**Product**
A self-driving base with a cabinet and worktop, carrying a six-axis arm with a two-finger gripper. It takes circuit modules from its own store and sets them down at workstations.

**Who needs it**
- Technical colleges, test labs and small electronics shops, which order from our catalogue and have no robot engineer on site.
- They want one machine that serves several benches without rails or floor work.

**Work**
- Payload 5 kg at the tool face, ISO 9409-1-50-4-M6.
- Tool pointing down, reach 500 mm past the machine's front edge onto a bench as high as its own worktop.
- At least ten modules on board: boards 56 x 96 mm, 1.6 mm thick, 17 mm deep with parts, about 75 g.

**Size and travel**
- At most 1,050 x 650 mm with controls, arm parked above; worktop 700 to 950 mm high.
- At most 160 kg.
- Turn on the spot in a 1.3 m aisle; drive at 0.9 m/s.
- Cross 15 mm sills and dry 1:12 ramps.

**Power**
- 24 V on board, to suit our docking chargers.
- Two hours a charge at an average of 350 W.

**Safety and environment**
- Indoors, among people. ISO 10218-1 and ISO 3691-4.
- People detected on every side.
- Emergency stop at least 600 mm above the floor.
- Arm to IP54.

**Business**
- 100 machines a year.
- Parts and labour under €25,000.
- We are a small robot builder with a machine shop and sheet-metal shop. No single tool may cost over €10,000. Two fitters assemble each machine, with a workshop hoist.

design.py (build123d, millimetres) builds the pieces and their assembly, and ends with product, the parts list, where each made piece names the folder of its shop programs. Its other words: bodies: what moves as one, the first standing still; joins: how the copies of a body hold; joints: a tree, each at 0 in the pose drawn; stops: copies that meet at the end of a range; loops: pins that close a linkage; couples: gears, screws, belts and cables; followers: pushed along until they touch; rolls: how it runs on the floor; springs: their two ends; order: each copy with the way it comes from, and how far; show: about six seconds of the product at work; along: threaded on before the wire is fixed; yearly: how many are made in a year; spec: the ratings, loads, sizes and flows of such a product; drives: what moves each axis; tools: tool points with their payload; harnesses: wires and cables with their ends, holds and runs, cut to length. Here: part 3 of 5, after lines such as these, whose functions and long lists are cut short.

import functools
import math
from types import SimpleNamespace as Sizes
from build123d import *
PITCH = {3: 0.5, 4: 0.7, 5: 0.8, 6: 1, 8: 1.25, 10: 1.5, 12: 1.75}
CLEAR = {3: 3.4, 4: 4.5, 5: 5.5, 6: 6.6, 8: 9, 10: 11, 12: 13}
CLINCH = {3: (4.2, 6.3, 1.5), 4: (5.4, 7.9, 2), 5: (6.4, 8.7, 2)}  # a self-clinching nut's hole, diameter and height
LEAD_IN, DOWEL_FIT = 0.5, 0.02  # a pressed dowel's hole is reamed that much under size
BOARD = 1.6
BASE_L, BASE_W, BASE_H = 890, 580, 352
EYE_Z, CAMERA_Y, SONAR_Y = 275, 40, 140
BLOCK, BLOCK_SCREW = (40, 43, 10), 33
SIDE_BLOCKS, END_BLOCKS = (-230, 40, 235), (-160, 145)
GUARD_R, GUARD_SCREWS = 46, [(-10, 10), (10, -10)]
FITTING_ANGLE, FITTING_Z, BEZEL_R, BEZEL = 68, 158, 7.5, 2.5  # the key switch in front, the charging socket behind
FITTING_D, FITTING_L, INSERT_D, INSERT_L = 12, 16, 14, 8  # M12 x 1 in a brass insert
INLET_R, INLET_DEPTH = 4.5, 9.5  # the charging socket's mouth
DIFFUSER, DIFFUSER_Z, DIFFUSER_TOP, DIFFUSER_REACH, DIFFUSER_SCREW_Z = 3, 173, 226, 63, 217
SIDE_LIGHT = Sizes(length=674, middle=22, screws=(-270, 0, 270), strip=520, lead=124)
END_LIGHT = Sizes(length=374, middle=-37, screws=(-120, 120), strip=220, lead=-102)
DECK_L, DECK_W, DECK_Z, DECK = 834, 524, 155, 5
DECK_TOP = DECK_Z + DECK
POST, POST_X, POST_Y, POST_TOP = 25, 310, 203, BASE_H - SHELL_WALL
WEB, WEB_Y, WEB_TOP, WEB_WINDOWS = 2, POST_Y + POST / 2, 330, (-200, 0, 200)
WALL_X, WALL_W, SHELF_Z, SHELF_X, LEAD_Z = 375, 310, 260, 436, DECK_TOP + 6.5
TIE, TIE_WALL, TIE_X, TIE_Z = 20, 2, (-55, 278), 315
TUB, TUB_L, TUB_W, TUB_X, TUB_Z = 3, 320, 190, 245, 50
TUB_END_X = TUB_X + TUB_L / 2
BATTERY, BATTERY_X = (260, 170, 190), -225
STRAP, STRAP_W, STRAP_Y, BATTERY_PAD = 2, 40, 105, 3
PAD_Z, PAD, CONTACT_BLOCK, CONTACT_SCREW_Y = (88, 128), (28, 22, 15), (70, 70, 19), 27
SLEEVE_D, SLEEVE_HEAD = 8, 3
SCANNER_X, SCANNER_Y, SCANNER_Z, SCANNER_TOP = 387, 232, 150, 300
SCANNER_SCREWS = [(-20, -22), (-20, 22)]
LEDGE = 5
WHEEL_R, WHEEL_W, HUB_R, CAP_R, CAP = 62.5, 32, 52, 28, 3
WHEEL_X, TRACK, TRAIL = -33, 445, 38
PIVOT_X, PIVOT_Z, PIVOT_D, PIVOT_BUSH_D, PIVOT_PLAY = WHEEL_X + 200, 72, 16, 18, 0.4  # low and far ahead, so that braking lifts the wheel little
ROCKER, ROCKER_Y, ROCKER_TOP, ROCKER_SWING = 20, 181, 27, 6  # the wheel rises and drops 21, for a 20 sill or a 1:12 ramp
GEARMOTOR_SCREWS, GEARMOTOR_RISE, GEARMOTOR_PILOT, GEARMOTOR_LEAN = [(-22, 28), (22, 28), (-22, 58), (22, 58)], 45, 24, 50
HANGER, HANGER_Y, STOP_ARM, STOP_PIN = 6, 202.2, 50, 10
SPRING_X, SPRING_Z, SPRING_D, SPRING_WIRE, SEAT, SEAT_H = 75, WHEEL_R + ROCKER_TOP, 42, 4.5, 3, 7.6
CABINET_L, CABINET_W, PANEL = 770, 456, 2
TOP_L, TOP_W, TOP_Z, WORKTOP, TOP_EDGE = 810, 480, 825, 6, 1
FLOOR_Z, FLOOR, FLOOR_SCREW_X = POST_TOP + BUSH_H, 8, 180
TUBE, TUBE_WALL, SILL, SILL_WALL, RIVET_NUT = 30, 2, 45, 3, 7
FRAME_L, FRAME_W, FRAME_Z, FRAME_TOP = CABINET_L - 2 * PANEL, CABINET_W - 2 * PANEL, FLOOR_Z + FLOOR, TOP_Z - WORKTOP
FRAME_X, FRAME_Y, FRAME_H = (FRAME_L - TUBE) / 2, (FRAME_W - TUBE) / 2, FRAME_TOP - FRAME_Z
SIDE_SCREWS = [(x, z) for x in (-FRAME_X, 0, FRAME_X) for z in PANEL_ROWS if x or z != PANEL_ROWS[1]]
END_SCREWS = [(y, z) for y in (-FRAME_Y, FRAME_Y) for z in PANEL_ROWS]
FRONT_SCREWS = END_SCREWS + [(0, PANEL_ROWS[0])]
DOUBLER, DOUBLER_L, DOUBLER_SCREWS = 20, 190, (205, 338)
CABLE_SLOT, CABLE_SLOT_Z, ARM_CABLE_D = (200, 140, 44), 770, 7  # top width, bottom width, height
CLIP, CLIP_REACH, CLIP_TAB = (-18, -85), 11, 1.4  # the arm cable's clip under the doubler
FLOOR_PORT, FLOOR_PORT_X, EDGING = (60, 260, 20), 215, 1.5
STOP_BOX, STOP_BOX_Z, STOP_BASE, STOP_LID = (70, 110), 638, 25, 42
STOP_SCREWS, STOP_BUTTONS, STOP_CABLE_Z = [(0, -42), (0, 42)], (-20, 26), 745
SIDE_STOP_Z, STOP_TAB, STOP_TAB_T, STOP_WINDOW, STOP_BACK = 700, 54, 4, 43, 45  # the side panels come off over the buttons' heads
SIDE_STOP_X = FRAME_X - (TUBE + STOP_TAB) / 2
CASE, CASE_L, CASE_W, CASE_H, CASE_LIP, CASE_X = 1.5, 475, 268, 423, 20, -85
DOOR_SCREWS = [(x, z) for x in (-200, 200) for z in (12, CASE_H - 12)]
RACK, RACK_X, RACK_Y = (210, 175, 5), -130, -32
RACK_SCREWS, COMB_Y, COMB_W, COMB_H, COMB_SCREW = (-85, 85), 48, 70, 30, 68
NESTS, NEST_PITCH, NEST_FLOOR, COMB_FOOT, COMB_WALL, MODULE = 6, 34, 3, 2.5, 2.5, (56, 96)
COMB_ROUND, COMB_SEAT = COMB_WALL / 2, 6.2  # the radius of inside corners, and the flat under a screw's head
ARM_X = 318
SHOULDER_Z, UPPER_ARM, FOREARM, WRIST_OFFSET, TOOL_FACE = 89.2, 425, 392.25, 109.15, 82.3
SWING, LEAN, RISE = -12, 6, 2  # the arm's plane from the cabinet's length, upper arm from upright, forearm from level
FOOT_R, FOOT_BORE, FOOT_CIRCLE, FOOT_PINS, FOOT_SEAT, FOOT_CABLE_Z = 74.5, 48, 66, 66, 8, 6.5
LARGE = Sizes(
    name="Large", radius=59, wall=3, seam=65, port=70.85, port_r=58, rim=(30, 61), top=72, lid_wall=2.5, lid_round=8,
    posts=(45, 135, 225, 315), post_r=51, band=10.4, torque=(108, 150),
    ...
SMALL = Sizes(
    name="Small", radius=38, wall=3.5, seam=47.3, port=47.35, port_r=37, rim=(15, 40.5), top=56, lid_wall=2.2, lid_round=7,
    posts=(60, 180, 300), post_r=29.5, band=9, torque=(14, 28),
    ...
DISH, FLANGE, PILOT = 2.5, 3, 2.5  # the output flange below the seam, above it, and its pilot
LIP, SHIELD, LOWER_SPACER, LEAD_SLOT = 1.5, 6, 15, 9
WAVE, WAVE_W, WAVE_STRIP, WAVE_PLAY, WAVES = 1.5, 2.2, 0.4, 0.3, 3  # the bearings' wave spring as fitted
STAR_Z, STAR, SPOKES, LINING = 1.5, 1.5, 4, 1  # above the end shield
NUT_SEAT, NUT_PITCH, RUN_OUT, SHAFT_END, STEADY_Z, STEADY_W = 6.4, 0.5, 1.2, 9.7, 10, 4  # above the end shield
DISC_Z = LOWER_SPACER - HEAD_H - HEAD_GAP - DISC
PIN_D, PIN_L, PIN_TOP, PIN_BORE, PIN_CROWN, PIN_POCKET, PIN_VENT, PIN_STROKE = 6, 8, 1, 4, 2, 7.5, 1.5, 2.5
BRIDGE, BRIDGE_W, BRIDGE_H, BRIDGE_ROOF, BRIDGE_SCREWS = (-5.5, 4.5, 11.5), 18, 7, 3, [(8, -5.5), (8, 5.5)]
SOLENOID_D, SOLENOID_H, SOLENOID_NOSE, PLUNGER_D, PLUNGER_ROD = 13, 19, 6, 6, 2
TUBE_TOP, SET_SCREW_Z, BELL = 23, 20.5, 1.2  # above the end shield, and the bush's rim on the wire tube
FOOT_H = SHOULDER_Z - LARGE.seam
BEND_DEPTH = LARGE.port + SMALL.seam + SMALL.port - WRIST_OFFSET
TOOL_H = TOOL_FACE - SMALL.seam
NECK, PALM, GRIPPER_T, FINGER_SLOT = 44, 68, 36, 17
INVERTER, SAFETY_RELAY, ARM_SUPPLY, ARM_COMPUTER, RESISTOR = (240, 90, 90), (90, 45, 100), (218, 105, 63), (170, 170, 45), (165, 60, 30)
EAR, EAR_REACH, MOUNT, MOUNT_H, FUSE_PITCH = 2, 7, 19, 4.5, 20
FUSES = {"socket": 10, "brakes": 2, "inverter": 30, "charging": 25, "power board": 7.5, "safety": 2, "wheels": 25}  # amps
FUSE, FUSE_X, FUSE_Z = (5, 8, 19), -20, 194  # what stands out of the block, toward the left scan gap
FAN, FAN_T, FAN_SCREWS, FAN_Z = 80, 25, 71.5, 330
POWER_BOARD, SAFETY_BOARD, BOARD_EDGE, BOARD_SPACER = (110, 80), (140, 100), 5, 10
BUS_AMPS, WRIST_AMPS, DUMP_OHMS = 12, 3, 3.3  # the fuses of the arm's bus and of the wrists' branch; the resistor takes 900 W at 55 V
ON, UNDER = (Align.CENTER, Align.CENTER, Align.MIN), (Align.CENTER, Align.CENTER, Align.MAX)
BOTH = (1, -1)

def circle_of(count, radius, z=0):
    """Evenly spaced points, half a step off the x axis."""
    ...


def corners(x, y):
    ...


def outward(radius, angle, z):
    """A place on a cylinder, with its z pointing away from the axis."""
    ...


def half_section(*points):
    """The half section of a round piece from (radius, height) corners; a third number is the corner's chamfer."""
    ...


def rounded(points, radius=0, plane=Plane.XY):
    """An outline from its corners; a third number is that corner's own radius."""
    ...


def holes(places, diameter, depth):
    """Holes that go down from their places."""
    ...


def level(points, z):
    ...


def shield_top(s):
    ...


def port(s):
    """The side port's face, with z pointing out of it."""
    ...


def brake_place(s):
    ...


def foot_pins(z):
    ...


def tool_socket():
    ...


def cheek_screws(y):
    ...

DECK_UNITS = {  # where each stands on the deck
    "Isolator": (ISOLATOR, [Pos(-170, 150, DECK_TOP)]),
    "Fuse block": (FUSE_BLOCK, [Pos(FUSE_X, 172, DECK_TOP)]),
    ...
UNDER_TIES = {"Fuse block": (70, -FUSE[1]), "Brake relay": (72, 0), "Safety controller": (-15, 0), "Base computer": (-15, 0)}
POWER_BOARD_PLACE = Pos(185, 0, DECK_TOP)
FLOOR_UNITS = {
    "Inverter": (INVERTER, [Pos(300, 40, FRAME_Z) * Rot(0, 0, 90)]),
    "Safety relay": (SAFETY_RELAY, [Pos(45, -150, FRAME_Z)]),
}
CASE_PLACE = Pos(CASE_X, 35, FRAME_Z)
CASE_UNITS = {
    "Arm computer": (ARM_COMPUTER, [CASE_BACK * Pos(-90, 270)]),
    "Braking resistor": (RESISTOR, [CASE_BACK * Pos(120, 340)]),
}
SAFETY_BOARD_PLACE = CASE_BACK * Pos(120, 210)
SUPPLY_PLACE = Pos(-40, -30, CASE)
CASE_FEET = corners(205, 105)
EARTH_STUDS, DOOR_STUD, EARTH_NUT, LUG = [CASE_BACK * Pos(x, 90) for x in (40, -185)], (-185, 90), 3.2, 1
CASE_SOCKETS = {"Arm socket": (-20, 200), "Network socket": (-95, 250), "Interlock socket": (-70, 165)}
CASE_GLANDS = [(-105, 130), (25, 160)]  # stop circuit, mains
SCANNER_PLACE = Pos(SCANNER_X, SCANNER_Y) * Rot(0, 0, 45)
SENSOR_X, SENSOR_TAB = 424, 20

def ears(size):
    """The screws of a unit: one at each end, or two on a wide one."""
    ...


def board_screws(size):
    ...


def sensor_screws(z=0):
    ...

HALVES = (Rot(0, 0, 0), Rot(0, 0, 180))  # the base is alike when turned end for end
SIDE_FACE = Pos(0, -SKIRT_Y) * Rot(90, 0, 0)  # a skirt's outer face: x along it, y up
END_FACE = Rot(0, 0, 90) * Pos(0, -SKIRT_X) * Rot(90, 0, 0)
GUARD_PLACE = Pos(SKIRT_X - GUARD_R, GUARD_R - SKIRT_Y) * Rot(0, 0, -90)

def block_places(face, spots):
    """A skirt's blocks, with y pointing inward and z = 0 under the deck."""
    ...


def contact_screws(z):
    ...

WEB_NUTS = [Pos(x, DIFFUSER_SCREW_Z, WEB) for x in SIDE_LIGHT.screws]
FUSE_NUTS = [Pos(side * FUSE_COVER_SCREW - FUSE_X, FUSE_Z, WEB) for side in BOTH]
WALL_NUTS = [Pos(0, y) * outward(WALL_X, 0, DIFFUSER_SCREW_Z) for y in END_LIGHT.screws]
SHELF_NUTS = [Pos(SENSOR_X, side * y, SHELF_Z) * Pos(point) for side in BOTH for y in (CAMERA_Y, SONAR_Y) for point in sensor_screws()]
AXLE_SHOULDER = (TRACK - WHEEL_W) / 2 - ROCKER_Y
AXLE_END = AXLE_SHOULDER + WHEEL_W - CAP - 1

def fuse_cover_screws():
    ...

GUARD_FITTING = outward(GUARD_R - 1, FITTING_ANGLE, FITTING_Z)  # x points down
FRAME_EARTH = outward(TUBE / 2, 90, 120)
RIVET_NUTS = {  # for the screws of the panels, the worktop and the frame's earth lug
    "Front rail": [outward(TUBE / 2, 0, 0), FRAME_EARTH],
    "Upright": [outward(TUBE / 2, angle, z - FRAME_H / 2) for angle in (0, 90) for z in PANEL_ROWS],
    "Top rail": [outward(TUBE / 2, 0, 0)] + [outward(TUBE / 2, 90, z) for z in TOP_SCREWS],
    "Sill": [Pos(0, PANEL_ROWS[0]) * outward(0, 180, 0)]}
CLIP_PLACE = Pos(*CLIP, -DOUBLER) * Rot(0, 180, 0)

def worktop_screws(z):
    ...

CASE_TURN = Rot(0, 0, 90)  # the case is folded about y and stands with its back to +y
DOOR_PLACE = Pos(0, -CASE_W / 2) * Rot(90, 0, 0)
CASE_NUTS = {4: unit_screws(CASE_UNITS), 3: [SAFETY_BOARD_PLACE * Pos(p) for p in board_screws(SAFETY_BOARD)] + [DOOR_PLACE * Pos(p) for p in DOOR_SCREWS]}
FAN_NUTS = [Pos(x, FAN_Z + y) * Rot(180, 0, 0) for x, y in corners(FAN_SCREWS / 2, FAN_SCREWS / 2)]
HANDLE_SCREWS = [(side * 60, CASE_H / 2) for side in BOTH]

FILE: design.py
def make_control_side():
    with BuildPart() as side:
        with BuildSketch():
            with Locations((0, CASE_H / 2)):
                RectangleRounded(CASE_W, CASE_H, 2 * CASE)
            with Locations((0, FAN_Z)), GridLocations(0, 10, 1, 6):
                SlotOverall(60, 6, mode=Mode.SUBTRACT)
        extrude(amount=CASE)
        holes(level([*CASE_SOCKETS.values(), *CASE_GLANDS], CASE), 12, CASE)
        holes(FAN_NUTS, CLINCH[3][0], CASE)
    return side.part


def make_control_door():
    with BuildPart() as door:
        with BuildSketch():
            with Locations((0, CASE_H / 2)):
                RectangleRounded(CASE_L, CASE_H - 2, 3)
        extrude(amount=CASE)
        holes(level(DOOR_SCREWS, CASE), CLEAR[3], CASE)
        holes(level(HANDLE_SCREWS, CASE), CLEAR[5], CASE)
        holes([(*DOOR_STUD, CASE)], CLEAR[4], CASE)
    return door.part


def make_panel_socket():
    with BuildPart() as socket:
        revolve(half_section((0, -10), (6, -10, LEAD_IN), (6, 0), (10, 0), (10, 4, LEAD_IN), (8, 4), (8, 12), (0, 12)), Axis.Z)
    return socket.part


def hex_nut(size, flats, height):
    with BuildPart() as nut:
        with BuildSketch():
            RegularPolygon(flats / 2, 6, major_radius=False)
            Circle(size / 2, mode=Mode.SUBTRACT)
        extrude(amount=height)
    return nut.part


def make_socket_nut():
    return hex_nut(12, 15, 4)


def make_cable_gland():
    """M12 x 1.5, closed on a 6 mm cable."""
    with BuildPart() as gland:
        revolve(half_section((0, -8), (6, -8), (6, 5.5), (8.35, 5.5), (8.35, 16.5), (6, 22), (0, 22)), Axis.Z)
        with BuildSketch():
            RegularPolygon(7.5, 6, major_radius=False)
        extrude(amount=3.5)
        holes([(0, 0, 22)], 6, 30)
    return gland.part


def make_gland_nut():
    return hex_nut(12, 17, 5)


def make_cable_clip():
    """A P-clip round the arm's cable, which runs along x."""
    r = ARM_CABLE_D / 2
    with BuildPart() as clip:
        with BuildSketch(Plane.YZ):
            with Locations((CLIP_REACH, r + 1.5)):
                Circle(r + 1.5)
                Circle(r, mode=Mode.SUBTRACT)
            with Locations((CLIP_REACH, 0)):
                Rectangle(CLIP_REACH + 6, CLIP_TAB, align=(Align.MAX, Align.MIN))
        extrude(amount=6, both=True)
        holes([(0, 0, CLIP_TAB)], CLEAR[5], CLIP_TAB)
    return clip.part


def make_earth_nut():
    return hex_nut(4, 7, EARTH_NUT)


def make_door_handle():
    x = HANDLE_SCREWS[0][0]
    with BuildPart() as handle:
        extrude(rounded([(-x - 7, 0), (7 - x, 0), (7 - x, 26, 8), (x - 7, 26, 8), (x - 7, 0), (x + 7, 0), (x + 7, 36, 16), (-x - 7, 36, 16)],
                        plane=Plane.XZ), 9, both=True)
        holes([(side * x, 0, 12) for side in BOTH], 5, 12)
    return handle.part


# ---------------------------------------------------------------- parts rack

def nests():
    return [(k - (NESTS - 1) / 2) * NEST_PITCH for k in range(NESTS)]


def make_rack_plate():
    with BuildPart() as plate:
        with BuildSketch():
            RectangleRounded(*RACK[:2], 4)
        extrude(amount=RACK[2])
        holes([(x, 0, RACK[2]) for x in RACK_SCREWS], CLEAR[5], RACK[2])
        holes(level(corners(COMB_SCREW, COMB_Y), RACK[2]), 3, RACK[2])
    return plate.part


def nest(wall):
    with BuildPart() as block:
        with BuildSketch():
            RectangleRounded(NEST_PITCH - 6 - 2 * wall, COMB_W + 3 - 2 * wall, 8 - wall)
        extrude(amount=COMB_H - wall, taper=8)
    return block.part


def nest_pocket():
    """The hollow to one side of the rib that takes a nest's slot."""
    hollow = nest(COMB_WALL)
    with BuildPart() as pocket:
        add(hollow)
        split(bisect_by=Plane((3, 0, 0), z_dir=(COMB_H, 0, -1)))
        rib, roof = pocket.faces().sort_by(Axis.X)[0], pocket.faces().sort_by(Axis.Z)[-1]
        fillet((rib.edges() + roof.edges()).filter_by_position(Axis.Z, 1, COMB_H), COMB_ROUND)
    return pocket.part


def core_nests(block):
    """The pockets of all nests, from the underside, with rounded mouths."""
    pocket = nest_pocket()
    with GridLocations(NEST_PITCH, 0, NESTS, 1), PolarLocations(0, 2):
        add(pocket, mode=Mode.SUBTRACT)
    fillet(block.faces().sort_by(Axis.Z)[0].inner_wires().edges(), COMB_WALL)


def nest_slot():
    """A funnel all round; a thin wall stops the board at each end, and the slot runs on behind it to core the nest out."""
    with BuildPart() as slot:
        for side in (0, *BOTH):
            for z, across, along in ((NEST_FLOOR, 0.1, 0.3), (COMB_H - 3, 0.4, 0.6), (COMB_H, 2, 0.7 if side else 2.2)):
                with BuildSketch(Plane.XY.offset(z)), Locations((0, side * (MODULE[0] + COMB_WALL + 1.2))):
                    Rectangle(BOARD + 2 * across, MODULE[0] + 2 * along)
            loft(ruled=True)
    return slot.part


def make_rack_comb():
    """Six tapered nests, each with a slot for one module's board."""
    block, slot, screws = nest(0), nest_slot(), [(side * COMB_SCREW, 0) for side in BOTH]
    with BuildPart() as comb:
        Box(NESTS * NEST_PITCH, COMB_W + 6, COMB_FOOT, align=ON)
        with GridLocations(NEST_PITCH, 0, NESTS, 1):
            add(block)
        fillet(comb.faces().filter_by(Plane.XY).sort_by(Axis.Z)[1].inner_wires().edges(), COMB_ROUND)
        core_nests(comb)
        with GridLocations(NEST_PITCH, 0, NESTS, 1):
            add(slot, mode=Mode.SUBTRACT)
        holes(level(screws, COMB_FOOT + COMB_ROUND), COMB_SEAT, COMB_ROUND)
        holes(level(screws, COMB_FOOT), CLEAR[3], COMB_FOOT)
    return comb.part


def make_module_board():
    with BuildPart() as board:
        Box(BOARD, *MODULE, align=ON)
    return board.part


def make_module_relays():
    with BuildPart() as relays:
        with Locations((-BOARD / 2, 0, COMB_H - 2)):
            Box(15, MODULE[0] - 6, 26, align=(Align.MAX, Align.CENTER, Align.MIN))
    return relays.part


def make_module_terminals():
    with BuildPart() as block:
        top, back = MODULE[1], -BOARD / 2
        extrude(rounded([(back, top - 42), (back, top), (back - 8, top), (back - 14, top - 14), (back - 14, top - 42)], plane=Plane.XZ),
                MODULE[0] / 2 - 1, both=True)
    return block.part


# ---------------------------------------------------------------- list of pieces

STEEL, PLATE, SHEET, CASTING = "mild steel S235", "aluminium 6061-T6", "aluminium 5052-H32", "aluminium A356"
ARM_GREY, LID_BLUE, BRIGHT = "#7d7972 paint", "#8fb4d3 plastic", "aluminium"
SHELL_GREY, PANEL_GREY, CHASSIS_BLACK = "#4b4d51 plastic", "#414448 paint", "black paint"
SPACERS = {"Spacer M3x15 long stud": (LOWER_SPACER, 12), "Spacer M3x15": (15, 6), "Spacer M3x20": (20, 6), "Spacer M3x10": (BOARD_SPACER, 4)}
GROMMETS = {"Panel grommet": (4.5, 12, PANEL), "Lead grommet": (5, 8, WEB)}
PIECES = {}


def made(material, finish, *names, **words):
    for name in names:
        PIECES[name] = {"folder": name.lower().replace(" ", "_"), "material": material, "finish": finish, **words}


def bought(name, what, finish, grams, **words):
    PIECES[name] = {"bought": what, "finish": finish, "grams": grams, **words}


def threads(places, size, depth, male=False, pitch=None):
    """Threads that run down from their places."""
    places = [place if isinstance(place, Location) else Pos(place) for place in places]
    return [{"male": male, "d": size, "pitch": pitch or PITCH[size], "from": at(place), "to": at(place, 0, 0, -depth)} for place in places]


def at(place, x=0, y=0, z=0):
    return [round(v, 3) for v in (place * Pos(x, y, z)).position]


def along(place, x=0, y=0, z=0):
    return [round(v, 5) for v in ((place * Pos(x, y, z)).position - place.position).normalized()]

def list_joint(s, gear, gear_grams, motor, motor_grams, bearing_grams):
    n = s.name
    made(CASTING, ARM_GREY, f"{n} housing")
    made("ABS", LID_BLUE, f"{n} lid")
    made("foam", "light grey rubber", f"{n} lid gasket")  # closed-cell EPDM
    made(PLATE, BRIGHT, f"{n} output flange", f"{n} wire tube", f"{n} end shield", f"{n} star spacer")
    run = NUT_SEAT + RUN_OUT
    made(PLATE, BRIGHT, f"{n} encoder nut", threads=threads([(0, 0, STEADY_Z)], s.thread, STEADY_Z - run, pitch=NUT_PITCH))
    made("alloy steel 42CrMo4", "steel", f"{n} rotor shaft",
         threads=threads([(0, 0, shield_top(s) + SHAFT_END)], s.thread, SHAFT_END - run, True, NUT_PITCH))
    made("spring steel", "blackened steel", f"{n} brake star")
    made("phosphor bronze", "bronze", f"{n} friction washer")
    made("FR4", "green", f"{n} drive board")
    made("PTFE", "#c9c6c0 plastic", f"{n} slide ring")
    made("rubber NBR", "#55534f rubber", f"{n} flat ring")
    bought(f"{n} gear case", gear, "steel", gear_grams[0])
    bought(f"{n} gear output", gear, "steel", gear_grams[1], threads=threads(circle_of(s.output_screws, s.output_circle, FLANGE - s.seam + 8), s.screw, 8))
    bought(f"{n} wave generator", gear, "steel", gear_grams[2])
    bought(f"{n} stator", motor, "copper", motor_grams[0])
    bought(f"{n} magnet rotor", motor, "blackened steel", motor_grams[1])
    for part, share in (("inner", 0.3), ("outer", 0.7)):
        bought(f"{n} bearing {part}", f"BEARING {s.bearing}", "steel", share * bearing_grams)  # sealed both sides, 2RS
        bought(f"{n} steady {part}", f"thin ball bearing {s.steady}-2RS, {2 * s.journal_r:g} x {2 * s.steady_r:g} x {STEADY_W}", "steel",
               round(share * s.journal_r / 2, 1))
    bought(f"{n} shaft seal", f"NBR lip seal {2 * s.nose_r:g} x {2 * s.seal_r:g} x {s.seal_w}", "black rubber", s.seal_w / 2, material="rubber NBR")
    bought(f"{n} bell mouth", f"nylon cable bush with a rounded rim, for a {2 * (s.tube_r - s.tube_wall):g} mm bore", "white plastic", 0.3, material="PA6")
    bought(f"{n} bearing washer", f"wave spring washer for a {2 * s.bearing_r:g} mm bore, free height {s.wave_free}, {s.wave_force} N at {WAVE}",
           "blackened steel", round(s.bearing_r / 25, 2), material="spring steel", flexible=True)
    bought(f"{n} star washer", f"disc spring {2 * s.disc_r - 1:g} x {2 * s.shaft_r + 0.4:g} x {s.spring}, {s.star_force} N at {s.spring} of travel",
           "blackened steel", round(6 * s.spring ** 2, 1), material="spring steel", flexible=True)
    bought(f"{n} code disc", f"reflective encoder code disc {2 * s.disc_r:g} mm with index", "chrome", round((s.disc_r ** 2 - s.disc_bore ** 2) / 85, 1))
    bought(f"{n} magnet ring", f"absolute encoder magnet ring on a hub, bore {2 * s.journal_r:g}", "blackened steel", round(0.6 * s.magnet_r, 1),
           threads=threads([outward(s.magnet_r, s.key_angle, SET_SCREW_Z)], 3, s.magnet_r - s.journal_r))


list_joint(LARGE, "strain wave reducer size 25, 101:1, hollow, with crossed roller bearing", (520, 620, 170),
           "frameless brushless motor 94 mm, 48 V 600 W, 1.9 N m, peak 4.5", (620, 210), 22)
list_joint(SMALL, "strain wave reducer size 14, 101:1, hollow, with crossed roller bearing", (205, 160, 45),
           "frameless brushless motor 50 mm, 48 V 130 W, 0.4 N m, peak 1.2", (120, 38), 8)

GRIPPER = "two-finger servo gripper with lead screw, 110 mm, 40 N, 24 V 0.6 A"
# The drive board pulls the plunger in with 48 V for 0.1 s (24 W: 2 N at full stroke, against the spring's 0.5 N), then holds it at a fifth of that.
SOLENOID = "tubular push solenoid 13 mm, 96 ohm, 48 V pulse and 1 W holding"
CASTER = "swivel castor 125 x 32 with M12 stem, 100 kg"
GEARMOTOR = "offset gear motor 24 V 200 W, gearbox 20:1, with encoder and holding brake"
STOP_UNIT = "emergency stop box with two break contacts and a reset button, 24 V"
RELAY_MODULE = "relay module, the workpiece"

made("tool steel O1", "steel", "Brake pin")
made("stainless steel 304", "steel", "Bearing retainer")  # not magnetic, beside the rotor
made("spring steel", "steel", "Brake spring", "Rocker spring")
made(PLATE, BRIGHT, "Brake bridge", "Foot", "Upper tube", "Upper tube end", "Forearm tube", "Forearm root", "Forearm tube end", "Tool flange",
     "Gripper bracket")
made("rubber NBR", "#55534f rubber", "Root flat ring")
made(CASTING, ARM_GREY, "Elbow bend")
made("FR4", "green", "Tool board", "Power board", "Safety board")
bought("Solenoid", SOLENOID, "zinc steel", 8, threads=threads([(0, 0, BRIDGE_H)], SOLENOID_NOSE, BRIDGE_ROOF - 0.2, True, 0.75))
bought("Solenoid plunger", SOLENOID, "steel", 1)
bought("Foot grommet", "rubber strain relief grommet for 7 mm cable", "light grey rubber", 1, material="rubber")
bought("Wire bush", "rubber strain relief bush, bore 3, for a 10 mm hole", "black rubber", 0.7, material="rubber")
bought("Tool board washer", "nylon spacer washer 3.2 x 6 x 2", "white plastic", 0.1, material="PA6")
bought("Tool socket", "M8 panel socket, 8 pins, with leads", "nickel", 5, threads=threads([(0, 0, 0)], 8, 6.5, True, 0.5) + threads([(0, 0, 6)], 8, 4,
        True, 1))
bought("Tool plug", "angled M8 plug, 8 pins", "black plastic", 6, threads=threads([(0, 0, 4.2)], 8, 4.2, pitch=1))
bought("Gripper body", GRIPPER, "#c4c6c8 paint", 440, threads=threads(cheek_screws(NECK / 2), 4, 8))
bought("Gripper boot", GRIPPER, "black rubber", 1)
bought("Drive link", GRIPPER, BRIGHT, 22)
bought("Guide link", GRIPPER, BRIGHT, 18)
bought("Finger", GRIPPER, BRIGHT, 14)
bought("Finger pad", GRIPPER, "black rubber", 6)

made(STEEL, CHASSIS_BLACK, "Deck", "Tub", "Tub end", "Side web", "End wall", "Post", "Cross tie", "Scanner ledge", "Hanger")
made(STEEL, "zinc steel", "Battery strap", "Post bush", "Wheel cap")
made("steel C45", "steel", "Pivot shaft")
made(PLATE, BRIGHT, "Rocker", "Pivot spacer", "Spring seat")
made(PLATE, "#12294d paint", "Wheel hub")
made("rubber NR", "#1f74d6 rubber", "Tyre")  # moulded rubber
made("acetal (POM)", "black plastic", "Contact block")
made("rubber EPDM", "black rubber", "Battery pad")
made("foam", "black rubber", "Shell pad")
made("brass C360", "nickel", "Charging pad", "Contact sleeve")
made("ABS", SHELL_GREY, "Top shell", "Side skirt", "Front skirt", "Rear skirt", "Skirt block")
made("PA12", "black plastic", "Corner guard")
bought("Guard insert", f"knurled brass heat-set insert M{FITTING_D} x 1, {INSERT_D} x {INSERT_L}", "brass", 3, material="brass",
       threads=threads([(0, 0, 0)], FITTING_D, INSERT_L, pitch=1))
made("ABS", "black plastic", "Rack comb")
made("acrylic", "#7b55f0 plastic", "Side diffuser", "Left diffuser", "End diffuser", "Fuse cover")
bought("Caster head", CASTER, "zinc steel", 260, threads=threads([(0, 0, 25)], 12, 25, True))
bought("Caster fork", CASTER, "black paint", 420)
bought("Caster wheel", CASTER, "black plastic", 230)
bought("Caster tread", CASTER, "#58595c rubber", 120)
bought("Gearmotor", GEARMOTOR, "black paint", 3000, threads=threads(level(GEARMOTOR_SCREWS, 0), 6, 13))
bought("Gearmotor shaft", GEARMOTOR, "steel", 200, threads=threads([(0, 0, AXLE_END)], 6, 16))
bought("Pivot bush", "sintered bronze flanged bush 16 x 18 x 21", "bronze", 11, material="sintered bronze")
bought("Pivot washer", "large washer ISO 7093 M8", "zinc steel", 6)
bought("Battery", "lithium battery 24 V 40 Ah with protection board, remote switch input, thermistor and 40 A fuse", "#2b3f66 plastic", 9000)
bought("Isolator", "two-pole battery isolator switch 24 V 100 A", "red plastic", 180)
bought("Fuse block", "fuse block 24 V with negative bus, fuses " + ", ".join(f"{amps} A" for amps in FUSES.values()), "black plastic", 260)
bought("Contactor", "two-pole safety contactor 24 V 40 A with mirror contact, coil 2 W", "light grey plastic", 350)
bought("Charging relay", "two-pole voltage-sensing charging relay 24 V 40 A, fed from the charger's side, with inhibit input and mirror contact",
       "light grey plastic", 350)
bought("Brake relay", "four-pole changeover relay module 24 V 6 A with mirror contact and suppressors", "light grey plastic", 110)
bought("Key switch", "key switch 12 mm with leads, two poles, 24 V 1 A: off, on, on with brakes free", "chrome", 18,
       threads=threads([(0, 0, 0)], FITTING_D, FITTING_L, True, 1))
bought("Charging socket", "keyed push-pull panel socket 12 mm with leads, four recessed contacts, 24 V 10 A", "nickel", 9,
       threads=threads([(0, 0, 0)], FITTING_D, FITTING_L, True, 1))
bought("Socket cap", f"rubber dust cap for a {2 * INLET_R:g} mm socket", "black rubber", 1, material="rubber")
bought("Wheel controller", "two-channel motor controller 24 V 2 x 20 A, limited to 16 A for 3 s, with brake outputs and an isolated supply input "
       "for logic and encoders", BRIGHT, 450)
bought("Safety controller", "safety controller 24 V 5 W with speed monitor and Ethernet", "yellow plastic", 420)
bought("Base computer", "fanless computer 24 V 30 W", "dark grey paint", 650)
bought("Router", "wireless router with five Ethernet ports, 24 V 6 W", "white plastic", 180)
bought("Speaker", "cased loudspeaker 8 ohm 2 W", "black plastic", 110)
bought("Scanner", "safety laser scanner 270 degrees with Ethernet, 24 V 6 W", "black plastic", 1200,
       threads=threads(level(SCANNER_SCREWS, SCANNER_TOP), 5, 10))
bought("Depth camera", "USB depth camera 5 V 2 W", "black plastic", 70)
bought("Ultrasonic sensor", "ultrasonic range sensor 24 V 0.5 W", "black plastic", 30)
bought("Tie mount", "self-adhesive cable tie mount 19 x 19", "white plastic", 1, material="PA6")
bought("Side light strip", "RGB LED strip 24 V 5 W, self-adhesive", "white plastic", 30)
bought("End light strip", "RGB LED strip 24 V 2 W, self-adhesive", "white plastic", 13)

made(STEEL, PANEL_GREY, "Upright", "Top rail", "Front rail", "End rail", "Sill", "Stop tab")
made(PLATE, BRIGHT, "Cabinet floor", "Doubler", "Rack plate")
made(PLATE, "#dcc6a8 anodised aluminium", "Worktop")
made(SHEET, PANEL_GREY, "Side panel", "Front panel", "Rear panel")
made("steel DC01", "light grey paint", "Control case", "Control side", "Control door")
bought("Rivet nut", "flush knurled rivet nut M5", "zinc steel", 1.5, threads=threads([(0, 0, 0)], 5, 11))
bought("Port edging", "self-adhesive rubber edging, 600 mm", "black rubber", 14, material="rubber")
bought("Door handle", "bridge handle, 120 mm", "black plastic", 45, threads=threads([(x, 0, 12) for x, _ in HANDLE_SCREWS], 5, 12))
for name, kind in zip(CASE_SOCKETS, ("power panel socket, L-coded, 4 pins, 63 V 16 A", "Ethernet panel socket with lead", "panel socket, A-coded, 8 pins")):
    bought(name, f"M12 {kind}", "nickel", 18, threads=threads([(0, 0, 0)], 12, 10, True, 1))
PIECES["Cable gland"] = {"bought": "GLAND M12", "finish": "light grey plastic"}
bought("Gland nut", "lock nut M12 x 1.5 for a cable gland", "light grey plastic", 1, threads=threads([(0, 0, 5)], 12, 5, pitch=1.5))
bought("Cable clip", "rubber-lined P-clip for a 7 mm cable", "zinc steel", 4)
bought("Socket nut", "lock nut M12 x 1 for a panel socket", "nickel", 2.5, threads=threads([(0, 0, 4)], 12, 4, pitch=1))
PIECES["Earth nut"] = {"bought": "ISO4032 M4", "finish": "zinc steel"}
bought("Inverter", "sine inverter 24 V to 230 V 800 W with IEC outlet and residual current breaker", "#2c5aa0 paint", 2600)
bought("Safety relay", "two-channel safety relay 24 V 2 W with three stop inputs, feedback loop, instant and 1.5 s delayed contacts", "yellow plastic", 240)
bought("Arm supply", "enclosed power supply 230 V to 48 V 600 W with fuse", BRIGHT, 1500)
bought("Arm computer", "enclosed mini-ITX computer 12 V 25 W", "dark grey paint", 1100)
bought("Braking resistor", f"aluminium-housed braking resistor {DUMP_OHMS} ohm, for pulses of 1 kW, with a thermostat that opens at 120 C", BRIGHT, 450)
bought("Fan", "fan 80 mm 12 V 1.5 W", "black plastic", 80)
bought("Stop box base", STOP_UNIT, "black plastic", 110, threads=threads(level(STOP_SCREWS, 10), 4, 10))
bought("Stop box lid", STOP_UNIT, "#d8d21e plastic", 90)
bought("Stop button", STOP_UNIT, "#cf2b25 plastic", 45)
bought("Reset button", STOP_UNIT, "black plastic", 25)
bought("Side stop", "emergency stop button 22 mm with two break contacts and leads, 24 V", "#cf2b25 plastic", 50,
       threads=threads([(0, 0, 0)], 22, 20, True, 1))
bought("Stop nut", "lock nut M22 x 1 for a stop button", "black plastic", 3, threads=threads([(0, 0, 4)], 22, 4, pitch=1))
bought("Stop label", "self-adhesive yellow ring for a stop button", "#d8d21e plastic", 1)
bought("Module board", RELAY_MODULE, "#5d7a58 plastic", 18, prop=True)
bought("Module relays", RELAY_MODULE, "black plastic", 30, prop=True)
bought("Module terminals", RELAY_MODULE, "#8c2f27 plastic", 25, prop=True)
for name, (height, stud) in SPACERS.items():
    bought(name, f"hexagon spacer M3 x {height}, male and female, stud {stud}", "nickel", round(0.2 * height, 1),
           threads=threads([(0, 0, 0)], 3, stud, True) + threads([(0, 0, height)], 3, 7.5))
for name, (bore, hole, sheet) in GROMMETS.items():
    bought(name, f"rubber grommet {bore} x {hole} for {sheet} mm sheet", "black rubber", 1, material="rubber")


# ---------------------------------------------------------------- places, joints and order of assembly

# Screws in the joints, the seams and the running gear go in with medium thread locker.

PLACES, BODIES = {}, {"base": []}
ORDER, JOINS, JOINTS, DRIVES, COUPLES, FOLLOWERS, LOOPS, STOPS, SPRINGS, WHEELS, HARNESSES = ([] for _ in range(11))
UP, DOWN, FLIP = (0, 0, 1), (0, 0, -1), Rot(180, 0, 0)
SCREW_NAMES = {"ISO4762": ("Cap screw", "zinc steel"), "ISO7380": ("Button screw", "blackened steel"),
               "ISO10642": ("Countersunk screw", "zinc steel"), "ISO4026": ("Set screw", "blackened steel"), "ISO2338": ("Dowel", "steel")}


def copies(piece, part):
    return [place * part for place in PLACES[piece]]


def copy_of(piece, body, place):
    PLACES.setdefault(piece, []).append(place)
    name = f"{piece}-{len(PLACES[piece])}"
    BODIES.setdefault(body, []).append(name)
    return name


def step(steps, names, place, way=UP, travel=40):
    steps.append({"put": list(names), "from": along(place, *way), "travel": travel})


def put(steps, piece, body, place, way=UP, travel=40, **joins):
    """Fits one copy, which comes from way in its own frame; press=, glue= or weld= name what it is joined to."""
    name = copy_of(piece, body, place)
    step(steps, [name], place, way, travel)
    JOINS.extend([name, other, how] for how, others in joins.items() for other in ([others] if isinstance(others, str) else others))
    return name


def put_all(steps, piece, body, places, travel=40):
    """Fits copies along their own z, those that are parallel in one step."""
    ways = {}
    for place in places:
        ways.setdefault(tuple(along(place, *UP)), []).append(copy_of(piece, body, place))
    steps.extend({"put": names, "from": way, "travel": travel} for way, names in ways.items())
    return [name for names in ways.values() for name in names]


def put_unit(steps, parts, place, way=UP, travel=40):
    """Fits the (piece, body) parts of one bought unit together."""
    names = [copy_of(piece, body, place) for piece, body in parts]
    step(steps, names, place, way, travel)
    return names


def put_group(steps, name, inner, place, way=UP, travel=40):
    steps.append({"group": name, "steps": inner})
    step(steps, ["@" + name], place, way, travel)


def stretch(steps, piece, body, place):
    """A rubber ring is stretched into place."""
    name = copy_of(piece, body, place)
    steps.append({"put": [name], "in_place": "opened"})
    return name


def fasten(steps, standard, body, frame, places, travel=0):
    """Fits standard screws or dowels at places in a frame."""
    kind, size = standard.split()
    piece = f"{SCREW_NAMES[kind][0]} {size}"
    PIECES[piece] = {"bought": standard, "finish": SCREW_NAMES[kind][1]}
    return put_all(steps, piece, body, [frame * (p if isinstance(p, Location) else Pos(p)) for p in places], travel or int(size.split("x")[1]) + 4)


def clinch(steps, sheet, thickness, size, places):
    """Presses nuts into the far side of a sheet, behind the places where their screws go in."""
    piece = f"Clinch nut M{size}"
    PIECES[piece] = {"bought": f"CLINCH M{size}", "finish": "zinc steel"}
    JOINS.extend([nut, sheet, "press"] for nut in put_all(steps, piece, "base", [place * Pos(0, 0, -thickness) * FLIP for place in places], 8))


def weld_on(steps, piece, place, way, weld, thickness, nuts):
    """Welds a sheet on once its nuts, by their sizes, are in."""
    inner = []
    sheet = put(inner, piece, "base", place, weld=weld)
    for size, spots in nuts.items():
        clinch(inner, sheet, thickness, size, [place * spot for spot in spots])
    put_group(steps, sheet.lower(), inner, place, way)


def come_round(steps, *path):
    """The last step's way in is these moves, from its place outward."""
    steps[-1] = {"put": steps[-1]["put"], "path": [list(move) for move in path]}


def hinge(name, on, moves, place, **words):
    JOINTS.append({"name": name, "type": "hinge", "on": on, "moves": moves, "at": at(place), "axis": along(place, *UP), **words})


def fit_units(steps, units, frame, screw, travel=80):
    for piece, (size, places) in units.items():
        for place in places:
            put(steps, piece, "base", frame * place, travel=travel)
            if piece in UNDER_TIES:
                x, y = UNDER_TIES[piece]
                come_round(steps, *filter(any, [(0, y, 0), (0, 0, 65), (x, 0, 0), (0, 0, 200)]))
            fasten(steps, screw, "base", frame * place, level(ears(size), EAR), travel)


def fit_board(steps, piece, size, place):
    put_all(steps, "Spacer M3x10", "base", [place * Pos(point) for point in board_screws(size)])
    put(steps, piece, "base", place * Pos(0, 0, BOARD_SPACER))
    fasten(steps, "ISO7380 M3x8", "base", place, level(board_screws(size), BOARD_SPACER + BOARD))


UPRIGHT = Rot(90, 0, 0)  # a plate's y points up and its z toward -y
END_ON = Rot(0, 0, 90) * UPRIGHT  # the same with its z toward +x
TUB_END_PLACE = Pos(TUB_END_X, 0) * END_ON
PAD_FACE = TUB_END_PLACE * Pos(0, 0, TUB)


def fit_chassis():
    """MIG welded in a jig."""
    deck = put(ORDER, "Deck", "base", Pos())
    for half, nuts in zip(HALVES, (contact_screws(TUB), [])):
        tub = put(ORDER, "Tub", "base", half * Pos(TUB_X, 0) * Rot(0, 0, 90), DOWN, weld=deck)
        weld_on(ORDER, "Tub end", half * TUB_END_PLACE, UP, [deck, tub], TUB, {5: [Pos(point) for point in nuts]})
    for side in BOTH:
        put(ORDER, "Hanger", "base", Pos(0, side * (HANGER_Y + HANGER / 2)) * UPRIGHT, (0, -1, 0), weld=deck)
    post = [[put(ORDER, "Post", "base", half * Pos(POST_X, side * POST_Y, DECK_TOP), weld=deck) for side in BOTH] for half in HALVES]
    for k, half in enumerate(HALVES):
        weld_on(ORDER, "Side web", half * Pos(0, -WEB_Y) * UPRIGHT, UP, [deck, post[k][1], post[1 - k][0]], WEB, {4: WEB_NUTS + k * FUSE_NUTS})
        put(ORDER, "Scanner ledge", "base", half * Pos(0, 0, SCANNER_TOP), (1, 0, 0), weld=post[k][0])
        weld_on(ORDER, "End wall", half, (1, 0, 0), deck, WEB, {4: WALL_NUTS, 3: [] if k else SHELF_NUTS})
    for x in TIE_X:
        put(ORDER, "Cross tie", "base", Pos(x, 0, TIE_Z) * UPRIGHT, (0, 1, 0), weld=["Side web-1", "Side web-2"])


def fit_casters():
    for (x, y), name in zip(corners(POST_X, POST_Y), ("front left", "front right", "rear left", "rear right")):
        head, axle = Pos(x, y, DECK_Z), Pos(x - TRAIL, y, WHEEL_R) * Rot(-90, 0, 0)
        fork, wheel = f"{name} swivel", f"{name} caster"
        parts = [copy_of("Caster head", "base", head), copy_of("Caster fork", fork, head), copy_of("Caster wheel", wheel, axle),
                 copy_of("Caster tread", wheel, axle * Pos(0, 0, -WHEEL_W / 2))]
        step(ORDER, parts, head, DOWN)
        hinge(fork, "base", fork, head * Pos(0, 0, -15))
        hinge(wheel, fork, wheel, axle)
        WHEELS.append([wheel, parts[3]])


def gearmotor_place(side):
    return Pos(WHEEL_X, side * ROCKER_Y, WHEEL_R) * Rot(0, GEARMOTOR_LEAN, 0) * Rot(0, 0, 90 + 90 * side) * UPRIGHT


def fit_wheel_drives():
    for k, (side, name) in enumerate(zip(BOTH, ("left", "right")), 1):
        rocker, wheel, steps = f"{name} rocker", f"{name} wheel", []
        motor, middle, out = gearmotor_place(side), side * (ROCKER_Y + ROCKER / 2), Rot(-90 * side, 0, 0)
        arm = put(steps, "Rocker", rocker, Pos(WHEEL_X, middle, WHEEL_R) * UPRIGHT)
        put(steps, "Pivot bush", rocker, Pos(PIVOT_X, side * (ROCKER_Y + ROCKER), PIVOT_Z) * out, press=arm)
        pin, = fasten(steps, "ISO2338 10x24", rocker, Pos(PIVOT_X - STOP_ARM, side * (HANGER_Y + HANGER - 24), PIVOT_Z), [out])
        JOINS.append([pin, arm, "press"])
        case, shaft = put_unit(steps, [("Gearmotor", rocker), ("Gearmotor shaft", wheel)], motor, DOWN, 60)
        fasten(steps, "ISO7380 M6x30", rocker, motor, level(GEARMOTOR_SCREWS, ROCKER))
        hub = put(steps, "Wheel hub", wheel, motor * Pos(0, 0, AXLE_SHOULDER))
        tyre = put(steps, "Tyre", wheel, motor * Pos(0, 0, AXLE_SHOULDER), glue=hub)
        cap = motor * Pos(0, 0, AXLE_SHOULDER + WHEEL_W - CAP)
        put(steps, "Wheel cap", wheel, cap)
        end_screw, = fasten(steps, "ISO7380 M6x16", wheel, cap, [(0, 0, CAP)])
        JOINS.append([end_screw, shaft, "glue"])  # thread locker
        low, high = Pos(SPRING_X, middle, SPRING_Z), Pos(SPRING_X, middle, DECK_Z) * FLIP
        for order, body, seat, screw in ((steps, rocker, low, "ISO4762 M5x16"), (ORDER, "base", high, "ISO4762 M5x12")):
            put(order, "Spring seat", body, seat)
            fasten(order, screw, body, seat, [(0, 0, SEAT_H)])
        spring = put(steps, "Rocker spring", rocker, low * Pos(0, 0, SEAT))
        ORDER.extend([{"group": rocker, "steps": steps}, {"put": ["@" + rocker], "path": [[0, -7 * side, 0], [0, 0, -120]]}])
        hinge(rocker, "base", rocker, Pos(PIVOT_X, middle, PIVOT_Z) * Rot(-90, 0, 0), range=[-ROCKER_SWING, ROCKER_SWING])
        hinge(wheel, rocker, wheel, Pos(WHEEL_X, middle, WHEEL_R) * Rot(-90, 0, 0))
        STOPS.extend({"joint": rocker, "at": way * ROCKER_SWING, "between": [pin, f"Hanger-{k}"]} for way in BOTH)
        SPRINGS.append({"copy": spring, "from": [rocker, at(low, z=SEAT)], "to": ["base", at(high, z=SEAT)]})
        DRIVES.append({"joint": wheel, "by": [case, shaft], "rated": 10, "peak": 16, "speed": 1010, "brake": True})
        WHEELS.append([wheel, tyre])
    pivot = Pos(PIVOT_X, 0, PIVOT_Z)
    for side in BOTH:
        put(ORDER, "Pivot spacer", "base", pivot * outward(TUB_W / 2 + PIVOT_PLAY, 90 * side, 0), (1, 0, 0), 60)
    put(ORDER, "Pivot shaft", "base", pivot * UPRIGHT, travel=430)
    for side in BOTH:
        end = pivot * outward(HANGER_Y + HANGER, 90 * side, 0)
        put(ORDER, "Pivot washer", "base", end)
        fasten(ORDER, "ISO7380 M8x16", "base", end, [(0, 0, 2)])


def fit_base_electrics():
    put(ORDER, "Battery", "base", Pos(BATTERY_X, 0, TUB_Z + TUB), travel=300)
    steps, strap = [], Pos(BATTERY_X, 0) * Rot(0, 0, 90)
    put(steps, "Battery strap", "base", strap)
    put(steps, "Battery pad", "base", Pos(BATTERY_X, 0, TUB_Z + TUB + BATTERY[2]), (1, 0, 0), 50, glue="Battery strap-1")
    put_group(ORDER, "battery clamp", steps, strap, travel=100)
    fasten(ORDER, "ISO7380 M5x8", "base", strap, [(side * STRAP_Y, 0, DECK_TOP + STRAP) for side in BOTH])
    fit_units(ORDER, DECK_UNITS, Pos(), "ISO7380 M4x6")
    fit_board(ORDER, "Power board", POWER_BOARD, POWER_BOARD_PLACE)
    steps = []
    put(steps, "Contact block", "base", PAD_FACE)
    put_all(steps, "Charging pad", "base", [PAD_FACE * Pos(0, z, CONTACT_BLOCK[2]) for z in PAD_Z])
    for z in PAD_Z:
        put(steps, "Contact sleeve", "base", PAD_FACE * Pos(0, z), DOWN)
    fasten(steps, "ISO4762 M4x30", "base", PAD_FACE, [Pos(0, z, -SLEEVE_HEAD) * FLIP for z in PAD_Z])
    put_group(ORDER, "charging contacts", steps, PAD_FACE)
    fasten(ORDER, "ISO4762 M5x30", "base", PAD_FACE, contact_screws(CONTACT_BLOCK[2] + 2))
    for k, half in enumerate(HALVES, 1):
        put(ORDER, "Lead grommet", "base", half * Pos(0, END_LIGHT.lead) * outward(WALL_X - WEB, 0, LEAD_Z), travel=80, snap=f"End wall-{k}")
        put(ORDER, "Scanner", "base", half * SCANNER_PLACE, (1, 0, 0), 110)
        fasten(ORDER, "ISO7380 M5x12", "base", half * SCANNER_PLACE, level(SCANNER_SCREWS, SCANNER_TOP + LEDGE))
    for piece, y in (("Depth camera", CAMERA_Y), ("Ultrasonic sensor", SONAR_Y)):
        for side in BOTH:
            place = Pos(SENSOR_X, side * y, SHELF_Z)
            put(ORDER, piece, "base", place)
            fasten(ORDER, "ISO7380 M3x6", "base", place, sensor_screws(EAR))


SIDE_WALL, END_WALL = Rot(0, 0, -90) * Pos(WEB_Y + WEB, 0), Pos(WALL_X, 0)  # x points out of the wall
STRIP_PLACE = Pos(20, 0, DECK_TOP) * Rot(0, 0, 90)


def fit_base_covers():
    halves = zip(HALVES, ("Front skirt", "Rear skirt"), ("Key switch", "Charging socket"), ("Side diffuser", "Left diffuser"))
    for half, end_skirt, fitting, side_diffuser in halves:
        guard = put(ORDER, "Corner guard", "base", half * GUARD_PLACE, (1, 1, 0), 60)
        put(ORDER, "Guard insert", "base", half * GUARD_PLACE * GUARD_FITTING, press=guard)
        put(ORDER, fitting, "base", half * GUARD_PLACE * GUARD_FITTING)
        fasten(ORDER, "ISO4762 M5x16", "base", half * GUARD_PLACE, [Pos(*point, DECK_Z - BLOCK[2]) * FLIP for point in GUARD_SCREWS])
        for piece, face, spots in (("Side skirt", SIDE_FACE, SIDE_BLOCKS), (end_skirt, END_FACE, END_BLOCKS)):
            steps, blocks = [], block_places(half * face, spots)
            cover = put(steps, piece, "base", half * face)
            for block in blocks:
                put(steps, "Skirt block", "base", block, (0, 1, 0), glue=cover)
            put_group(ORDER, cover, steps, half * face, travel=50)
            fasten(ORDER, "ISO4762 M5x16", "base", Pos(), [block * Pos(0, BLOCK_SCREW, -BLOCK[2]) * FLIP for block in blocks])
        for name, piece, wall, light in (("Side", side_diffuser, SIDE_WALL, SIDE_LIGHT), ("End", "End diffuser", END_WALL, END_LIGHT)):
            put(ORDER, f"{name} light strip", "base", half * wall * STRIP_PLACE, glue="Deck-1")
            put(ORDER, piece, "base", half * wall * Pos(0, light.middle), (1, 0, 0), 80)
            fasten(ORDER, "ISO7380 M4x8", "base", half * wall, [Pos(0, y) * outward(DIFFUSER, 0, DIFFUSER_SCREW_Z) for y in light.screws])
    put(ORDER, "Top shell", "base", Pos(), travel=150, rests=[f"Post-{k}" for k in range(1, 5)])
    put_all(ORDER, "Post bush", "base", [Pos(point) for point in level(corners(POST_X, POST_Y), POST_TOP)])
    for point in level(corners(POST_X, POST_Y), BASE_H):
        put(ORDER, "Shell pad", "base", Pos(point), glue="Top shell-1")
    hatch = Pos(FUSE_X, WEB_Y + WEB + DIFFUSER, FUSE_Z) * HALVES[1] * UPRIGHT
    put(ORDER, "Fuse cover", "base", hatch, travel=80)
    fasten(ORDER, "ISO7380 M4x10", "base", hatch, fuse_cover_screws(), 80)
    put(ORDER, "Socket cap", "base", PLACES["Charging socket"][0] * Pos(0, 0, BEZEL), press="Charging socket-1")


REAR_FACE = HALVES[1] * Pos(FRAME_L / 2, 0, FRAME_Z) * END_ON
STOP_PLACE = REAR_FACE * Pos(0, STOP_BOX_Z - FRAME_Z, PANEL)
SIDE_STOPS = [Pos(SIDE_STOP_X, 0) * outward(FRAME_W / 2 - 1.5 * TUBE_WALL, 90 * side, SIDE_STOP_Z) for side in BOTH]  # left, right
CASE_SIDE = Pos(CASE_L / 2 - CASE, 0) * END_ON


def fit_earth_stud(steps, inside):
    """One nut fixes the stud on bare metal, the other clamps the lug."""
    fasten(steps, "ISO7380 M4x12", "base", inside, [Pos(0, 0, -CASE) * FLIP])
    for z in (0, EARTH_NUT + LUG):
        put(steps, "Earth nut", "base", inside * Pos(0, 0, z))


def fit_control_box():
    steps = []
    case = put(steps, "Control case", "base", CASE_PLACE * CASE_TURN)
    for size, places in CASE_NUTS.items():
        clinch(steps, case, CASE, size, [CASE_PLACE * place for place in places])
    for half, nuts in zip(HALVES, (FAN_NUTS, [])):
        weld_on(steps, "Control side", CASE_PLACE * half * CASE_SIDE, UP, case, CASE, {3: nuts})
    for piece, point in [*CASE_SOCKETS.items(), *(("Cable gland", point) for point in CASE_GLANDS)]:
        hole = CASE_PLACE * CASE_SIDE * Pos(point)
        put(steps, piece, "base", hole * Pos(0, 0, CASE))
        put(steps, "Socket nut" if piece in CASE_SOCKETS else "Gland nut", "base", hole * FLIP)
    fit_units(steps, CASE_UNITS, CASE_PLACE, "ISO7380 M4x6")
    fit_board(steps, "Safety board", SAFETY_BOARD, CASE_PLACE * SAFETY_BOARD_PLACE)
    for stud in EARTH_STUDS:
        fit_earth_stud(steps, CASE_PLACE * stud)
    fan = CASE_PLACE * CASE_SIDE * Pos(0, FAN_Z) * FLIP
    put(steps, "Fan", "base", fan)
    fasten(steps, "ISO4762 M3x30", "base", fan, level(corners(FAN_SCREWS / 2, FAN_SCREWS / 2), FAN_T))
    put_group(ORDER, "control box", steps, CASE_PLACE)
    fasten(ORDER, "ISO7380 M5x8", "base", CASE_PLACE, level(CASE_FEET, CASE), 80)
    fit_units(ORDER, {"Arm supply": (ARM_SUPPLY, [SUPPLY_PLACE])}, CASE_PLACE, "ISO7380 M4x10")


def fit_cabinet():
    floor = put(ORDER, "Cabinet floor", "base", Pos())
    put(ORDER, "Port edging", "base", Pos(FLOOR_PORT_X, 0, FRAME_Z), glue=floor)
    fit_control_box()
    fit_units(ORDER, FLOOR_UNITS, Pos(), "ISO7380 M4x8")
    close_control_box()
    steps = []  # the frame is MIG welded
    post = [[put(steps, "Upright", "base", half * Pos(FRAME_X, side * FRAME_Y, FRAME_Z + FRAME_H / 2) * Rot(0, 0, 45 * side - 45)) for side in BOTH]
            for half in HALVES]
    for k, half in enumerate(HALVES):
        right = [post[k][1], post[1 - k][0]]
        for z in (FRAME_Z + TUBE / 2, FRAME_TOP - TUBE / 2)[:k + 1]:
            put(steps, "End rail" if k else "Front rail", "base", half * Pos(FRAME_X, 0, z) * UPRIGHT, (1, 0, 0), weld=post[k])
        put(steps, "Top rail", "base", half * Pos(0, -FRAME_Y, FRAME_TOP - TUBE / 2) * HALVES[1] * END_ON, (1, 0, 0), weld=right)
        put(steps, "Sill", "base", half * Pos(0, -FRAME_W / 2, FRAME_Z) * END_ON, (-1, 0, 0), 50, weld=right)
    for upright, place in zip(post[0], SIDE_STOPS):
        put(steps, "Stop tab", "base", place, weld=upright)
    for piece, spots in RIVET_NUTS.items():
        for k, place in enumerate(PLACES[piece], 1):
            JOINS.extend([nut, f"{piece}-{k}", "crimp"] for nut in put_all(steps, "Rivet nut", "base", [place * spot for spot in spots]))
    put_group(ORDER, "frame", steps, Pos(), travel=450)
    fasten(ORDER, "ISO7380 M5x10", "base", PLACES["Front rail"][0] * FRAME_EARTH, [(0, 0, LUG)])
    # Behind the side panels are the four M10 bolts and the plugs of all four leads that come up from the base. With these out, cabinet and arm
    # are hoisted off as one, in two slings passed through under the top rails, and the shell then lifts off the battery.
    for side in BOTH:
        for screw, x in (("ISO7380 M6x10", FLOOR_SCREW_X), ("ISO4762 M10x30", POST_X)):
            fasten(ORDER, screw, "base", Pos(), [(end * x, side * POST_Y, FRAME_Z + SILL_WALL) for end in BOTH])
            come_round(ORDER, (0, 0, 70), (0, side * 120, 0))
    under_arm = Pos(ARM_X, 0, FRAME_TOP)
    doubler = put(ORDER, "Doubler", "base", under_arm)
    put(ORDER, "Cable clip", "base", under_arm * CLIP_PLACE)
    fasten(ORDER, "ISO7380 M5x10", "base", under_arm * CLIP_PLACE, [(0, 0, CLIP_TAB)])
    fasten(ORDER, "ISO4762 M8x16", "base", Pos(), [Pos(x, 0) * outward(FRAME_W / 2 - TUBE + TUBE_WALL, 90 * side, FRAME_TOP - DOUBLER / 2)
            for side in BOTH for x in DOUBLER_SCREWS])
    JOINS.extend([pin, doubler, "press"] for pin in fasten(ORDER, "ISO2338 8x24", "base", Pos(ARM_X, 0, TOP_Z), foot_pins(-17)))
    put(ORDER, "Worktop", "base", Pos(0, 0, TOP_Z))
    fasten(ORDER, "ISO10642 M5x16", "base", Pos(), worktop_screws(TOP_Z))


def close_control_box():
    steps, door = [], CASE_PLACE * DOOR_PLACE
    put(steps, "Control door", "base", door)
    put(steps, "Door handle", "base", door * Pos(0, CASE_H / 2, CASE))
    fasten(steps, "ISO7380 M5x12", "base", door, [Pos(point) * FLIP for point in HANDLE_SCREWS])
    fit_earth_stud(steps, door * Pos(DOOR_STUD) * FLIP)
    put_group(ORDER, "door", steps, door)
    come_round(ORDER, (0, -14, 0), (0, 0, CASE_H + 10))
    fasten(ORDER, "ISO7380 M3x6", "base", door, level(DOOR_SCREWS, CASE))


def fit_end_panels():
    steps = []
    put(steps, "Rear panel", "base", REAR_FACE)
    put(steps, "Panel grommet", "base", REAR_FACE * Pos(0, STOP_CABLE_Z - FRAME_Z), snap="Rear panel-1")
    front = STOP_PLACE * Pos(0, 0, STOP_BASE + STOP_LID)
    step(steps, [copy_of("Stop box base", "base", STOP_PLACE), copy_of("Stop box lid", "base", STOP_PLACE * Pos(0, 0, STOP_BASE)),
                 copy_of("Stop button", "base", front * Pos(0, STOP_BUTTONS[0])), copy_of("Reset button", "base", front * Pos(0, STOP_BUTTONS[1]))],
         STOP_PLACE)
    fasten(steps, "ISO7380 M4x10", "base", STOP_PLACE, [Pos(*point, -PANEL) * FLIP for point in STOP_SCREWS])
    put_group(ORDER, "rear wall", steps, REAR_FACE)
    put(ORDER, "Front panel", "base", HALVES[1] * REAR_FACE)
    for half, screws in zip(HALVES, (END_SCREWS, FRONT_SCREWS)):
        fasten(ORDER, "ISO7380 M5x12", "base", half * REAR_FACE, level(screws, PANEL))

def fit_side_stops():
    for place in SIDE_STOPS:
        put(ORDER, "Side stop", "base", place, travel=60)
        put(ORDER, "Stop nut", "base", place * Pos(0, 0, -STOP_TAB_T) * FLIP, travel=60)


def close_cabinet():
    for half, way in zip(HALVES, BOTH):
        side = half * Pos(0, -FRAME_W / 2, FRAME_Z) * UPRIGHT
        turned = side if way > 0 else side * Pos(0, 0, PANEL) * Rot(0, 180, 0)
        sheet = put(ORDER, "Side panel", "base", turned, (0, 0, way))
        fasten(ORDER, "ISO7380 M5x12", "base", side, level(SIDE_SCREWS, PANEL))
        put(ORDER, "Stop label", "base", side * Pos(way * SIDE_STOP_X, SIDE_STOP_Z - FRAME_Z, PANEL), glue=sheet)


def fit_rack():
    rack = Pos(RACK_X, RACK_Y, TOP_Z)
    put(ORDER, "Rack plate", "base", rack)
    fasten(ORDER, "ISO7380 M5x10", "base", rack, [(x, 0, RACK[2]) for x in RACK_SCREWS])
    for side in BOTH:
        row = rack * Pos(0, side * COMB_Y, RACK[2])
        comb = put(ORDER, "Rack comb", "base", row)
        fasten(ORDER, "ISO7380 M3x6", "base", row, [(end * COMB_SCREW, 0, COMB_FOOT) for end in BOTH])
        for x in nests():
            module = put_unit(ORDER, [(f"Module {part}", "base") for part in ("board", "relays", "terminals")], row * Pos(x, 0, NEST_FLOOR))
            JOINS.append([module[0], comb, "rests"])


FOOT_FACE = Pos(ARM_X, 0, TOP_Z + FOOT_H)
J1 = FOOT_FACE * Pos(0, 0, LARGE.seam) * Rot(0, 0, SWING - 90)
J2 = J1 * port(LARGE) * Pos(0, 0, LARGE.seam) * Rot(0, 0, 180 - LEAN)
J3 = J2 * Pos(UPPER_ARM, 0) * Rot(0, 0, 180)
BEND_FACE = J3 * Pos(0, 0, -LARGE.seam) * Rot(0, 0, LEAN - RISE - 90)
J4 = BEND_FACE * Pos(FOREARM, 0, -BEND_DEPTH) * Rot(0, 180, 0)
J5 = J4 * Pos(0, 0, -SMALL.seam) * Rot(0, 0, 180 - RISE) * port(SMALL).inverse()
J6 = J5 * Pos(0, 0, -SMALL.seam) * Rot(0, 0, -90) * port(SMALL).inverse()
TOOL_SEAM = J6 * Pos(0, 0, -SMALL.seam)
HAND = TOOL_SEAM * Pos(0, 0, -TOOL_H) * FLIP
TOOL_PLUG = TOOL_SEAM * tool_socket() * Pos(0, 0, 2)
FOOT_GROMMET = Pos(ARM_X, 0, TOP_Z) * outward(FOOT_R, 0, FOOT_CABLE_Z)
AXES = [  # the housing's place and body; the collar that takes the output, and its body; the turn to the joint's own zero
    Sizes(name="base joint", s=LARGE, place=J1, case="shoulder", collar=FOOT_FACE, output="base", inner="base", zero=-90 - SWING),
    Sizes(name="shoulder joint", s=LARGE, place=J2, case="upper arm", collar=J1 * port(LARGE), output="shoulder", inner="shoulder", zero=90 + LEAN),
    Sizes(name="elbow joint", s=LARGE, place=J3, case="upper arm", collar=BEND_FACE, output="forearm", inner="upper arm", zero=RISE - LEAN - 90),
    Sizes(name="wrist joint 1", s=SMALL, place=J4, case="forearm", collar=J5 * port(SMALL), output="wrist 1", inner="forearm", zero=RISE - 90),
    Sizes(name="wrist joint 2", s=SMALL, place=J5, case="wrist 1", collar=J6 * port(SMALL), output="wrist 2", inner="wrist 1", zero=-90),
    Sizes(name="wrist joint 3", s=SMALL, place=J6, case="wrist 2", collar=TOOL_SEAM, output="hand", inner="wrist 2", zero=0),
]


def build_clutch(steps, j, rotor, shaft):
    """The brake star slips in a hard stop, before the reducer is harmed. On two dry faces at friction 0.15 to 0.25 the large one slips
    at 124 to 206 N m at the joint (load 110, reducer's limit 284), and the small one at 29 to 48 (peak 28, limit 54)."""
    s, n, shield, slip = j.s, j.s.name, j.place * Pos(0, 0, shield_top(j.s)), f"{j.name} star"
    put(steps, f"{n} star spacer", rotor, shield * Pos(0, 0, -LIP))
    put(steps, f"{n} friction washer", rotor, shield * Pos(0, 0, STAR_Z - LINING))
    star = put(steps, f"{n} brake star", slip, shield * Pos(0, 0, STAR_Z) * Rot(0, 0, s.brake_angle))
    washer = put(steps, f"{n} friction washer", rotor, shield * Pos(0, 0, STAR_Z + STAR))
    hinge(slip, rotor, slip, shield * Pos(0, 0, STAR_Z + STAR / 2), holds_by=[washer, star])
    put(steps, f"{n} star washer", rotor, shield * Pos(0, 0, STAR_Z + STAR + LINING))
    nut = put(steps, f"{n} encoder nut", rotor, shield, glue=shaft)  # thread locker
    put(steps, f"{n} code disc", rotor, shield * Pos(0, 0, DISC_Z), glue=nut)


def build_brake(steps, j):
    place, body, latch = j.place * brake_place(j.s), f"{j.name} brake", f"{j.name} brake pin"
    spring = put(steps, "Brake spring", j.case, place * Pos(0, 0, -PIN_POCKET))
    pin = put(steps, "Brake pin", latch, place)
    put(steps, "Brake bridge", j.case, place)
    fasten(steps, "ISO7380 M3x12", j.case, place, level(BRIDGE_SCREWS, BRIDGE_H))
    j.solenoid, plunger = put_unit(steps, [("Solenoid", j.case), ("Solenoid plunger", body)], place)
    for name, part, low, floor in ((body, plunger, 0, j.solenoid), (latch, pin, PIN_L - PIN_TOP - PIN_POCKET, j.shield)):
        JOINTS.append({"name": name, "type": "slide", "on": j.case, "moves": name, "at": at(place), "axis": along(place, *UP), "range": [low, PIN_STROKE]})
        STOPS.extend([{"joint": name, "at": low, "between": [part, floor]}, {"joint": name, "at": PIN_STROKE, "between": [part, j.solenoid]}])
    FOLLOWERS.append({"joint": latch, "between": [pin, plunger], "toward": 1})
    SPRINGS.append({"copy": spring, "from": [j.case, at(place, z=-PIN_POCKET)], "to": [latch, at(place, z=PIN_TOP - PIN_CROWN)]})
    DRIVES.append({"joint": body, "by": [j.solenoid, plunger], "rated": 2, "peak": 2, "speed": 100})
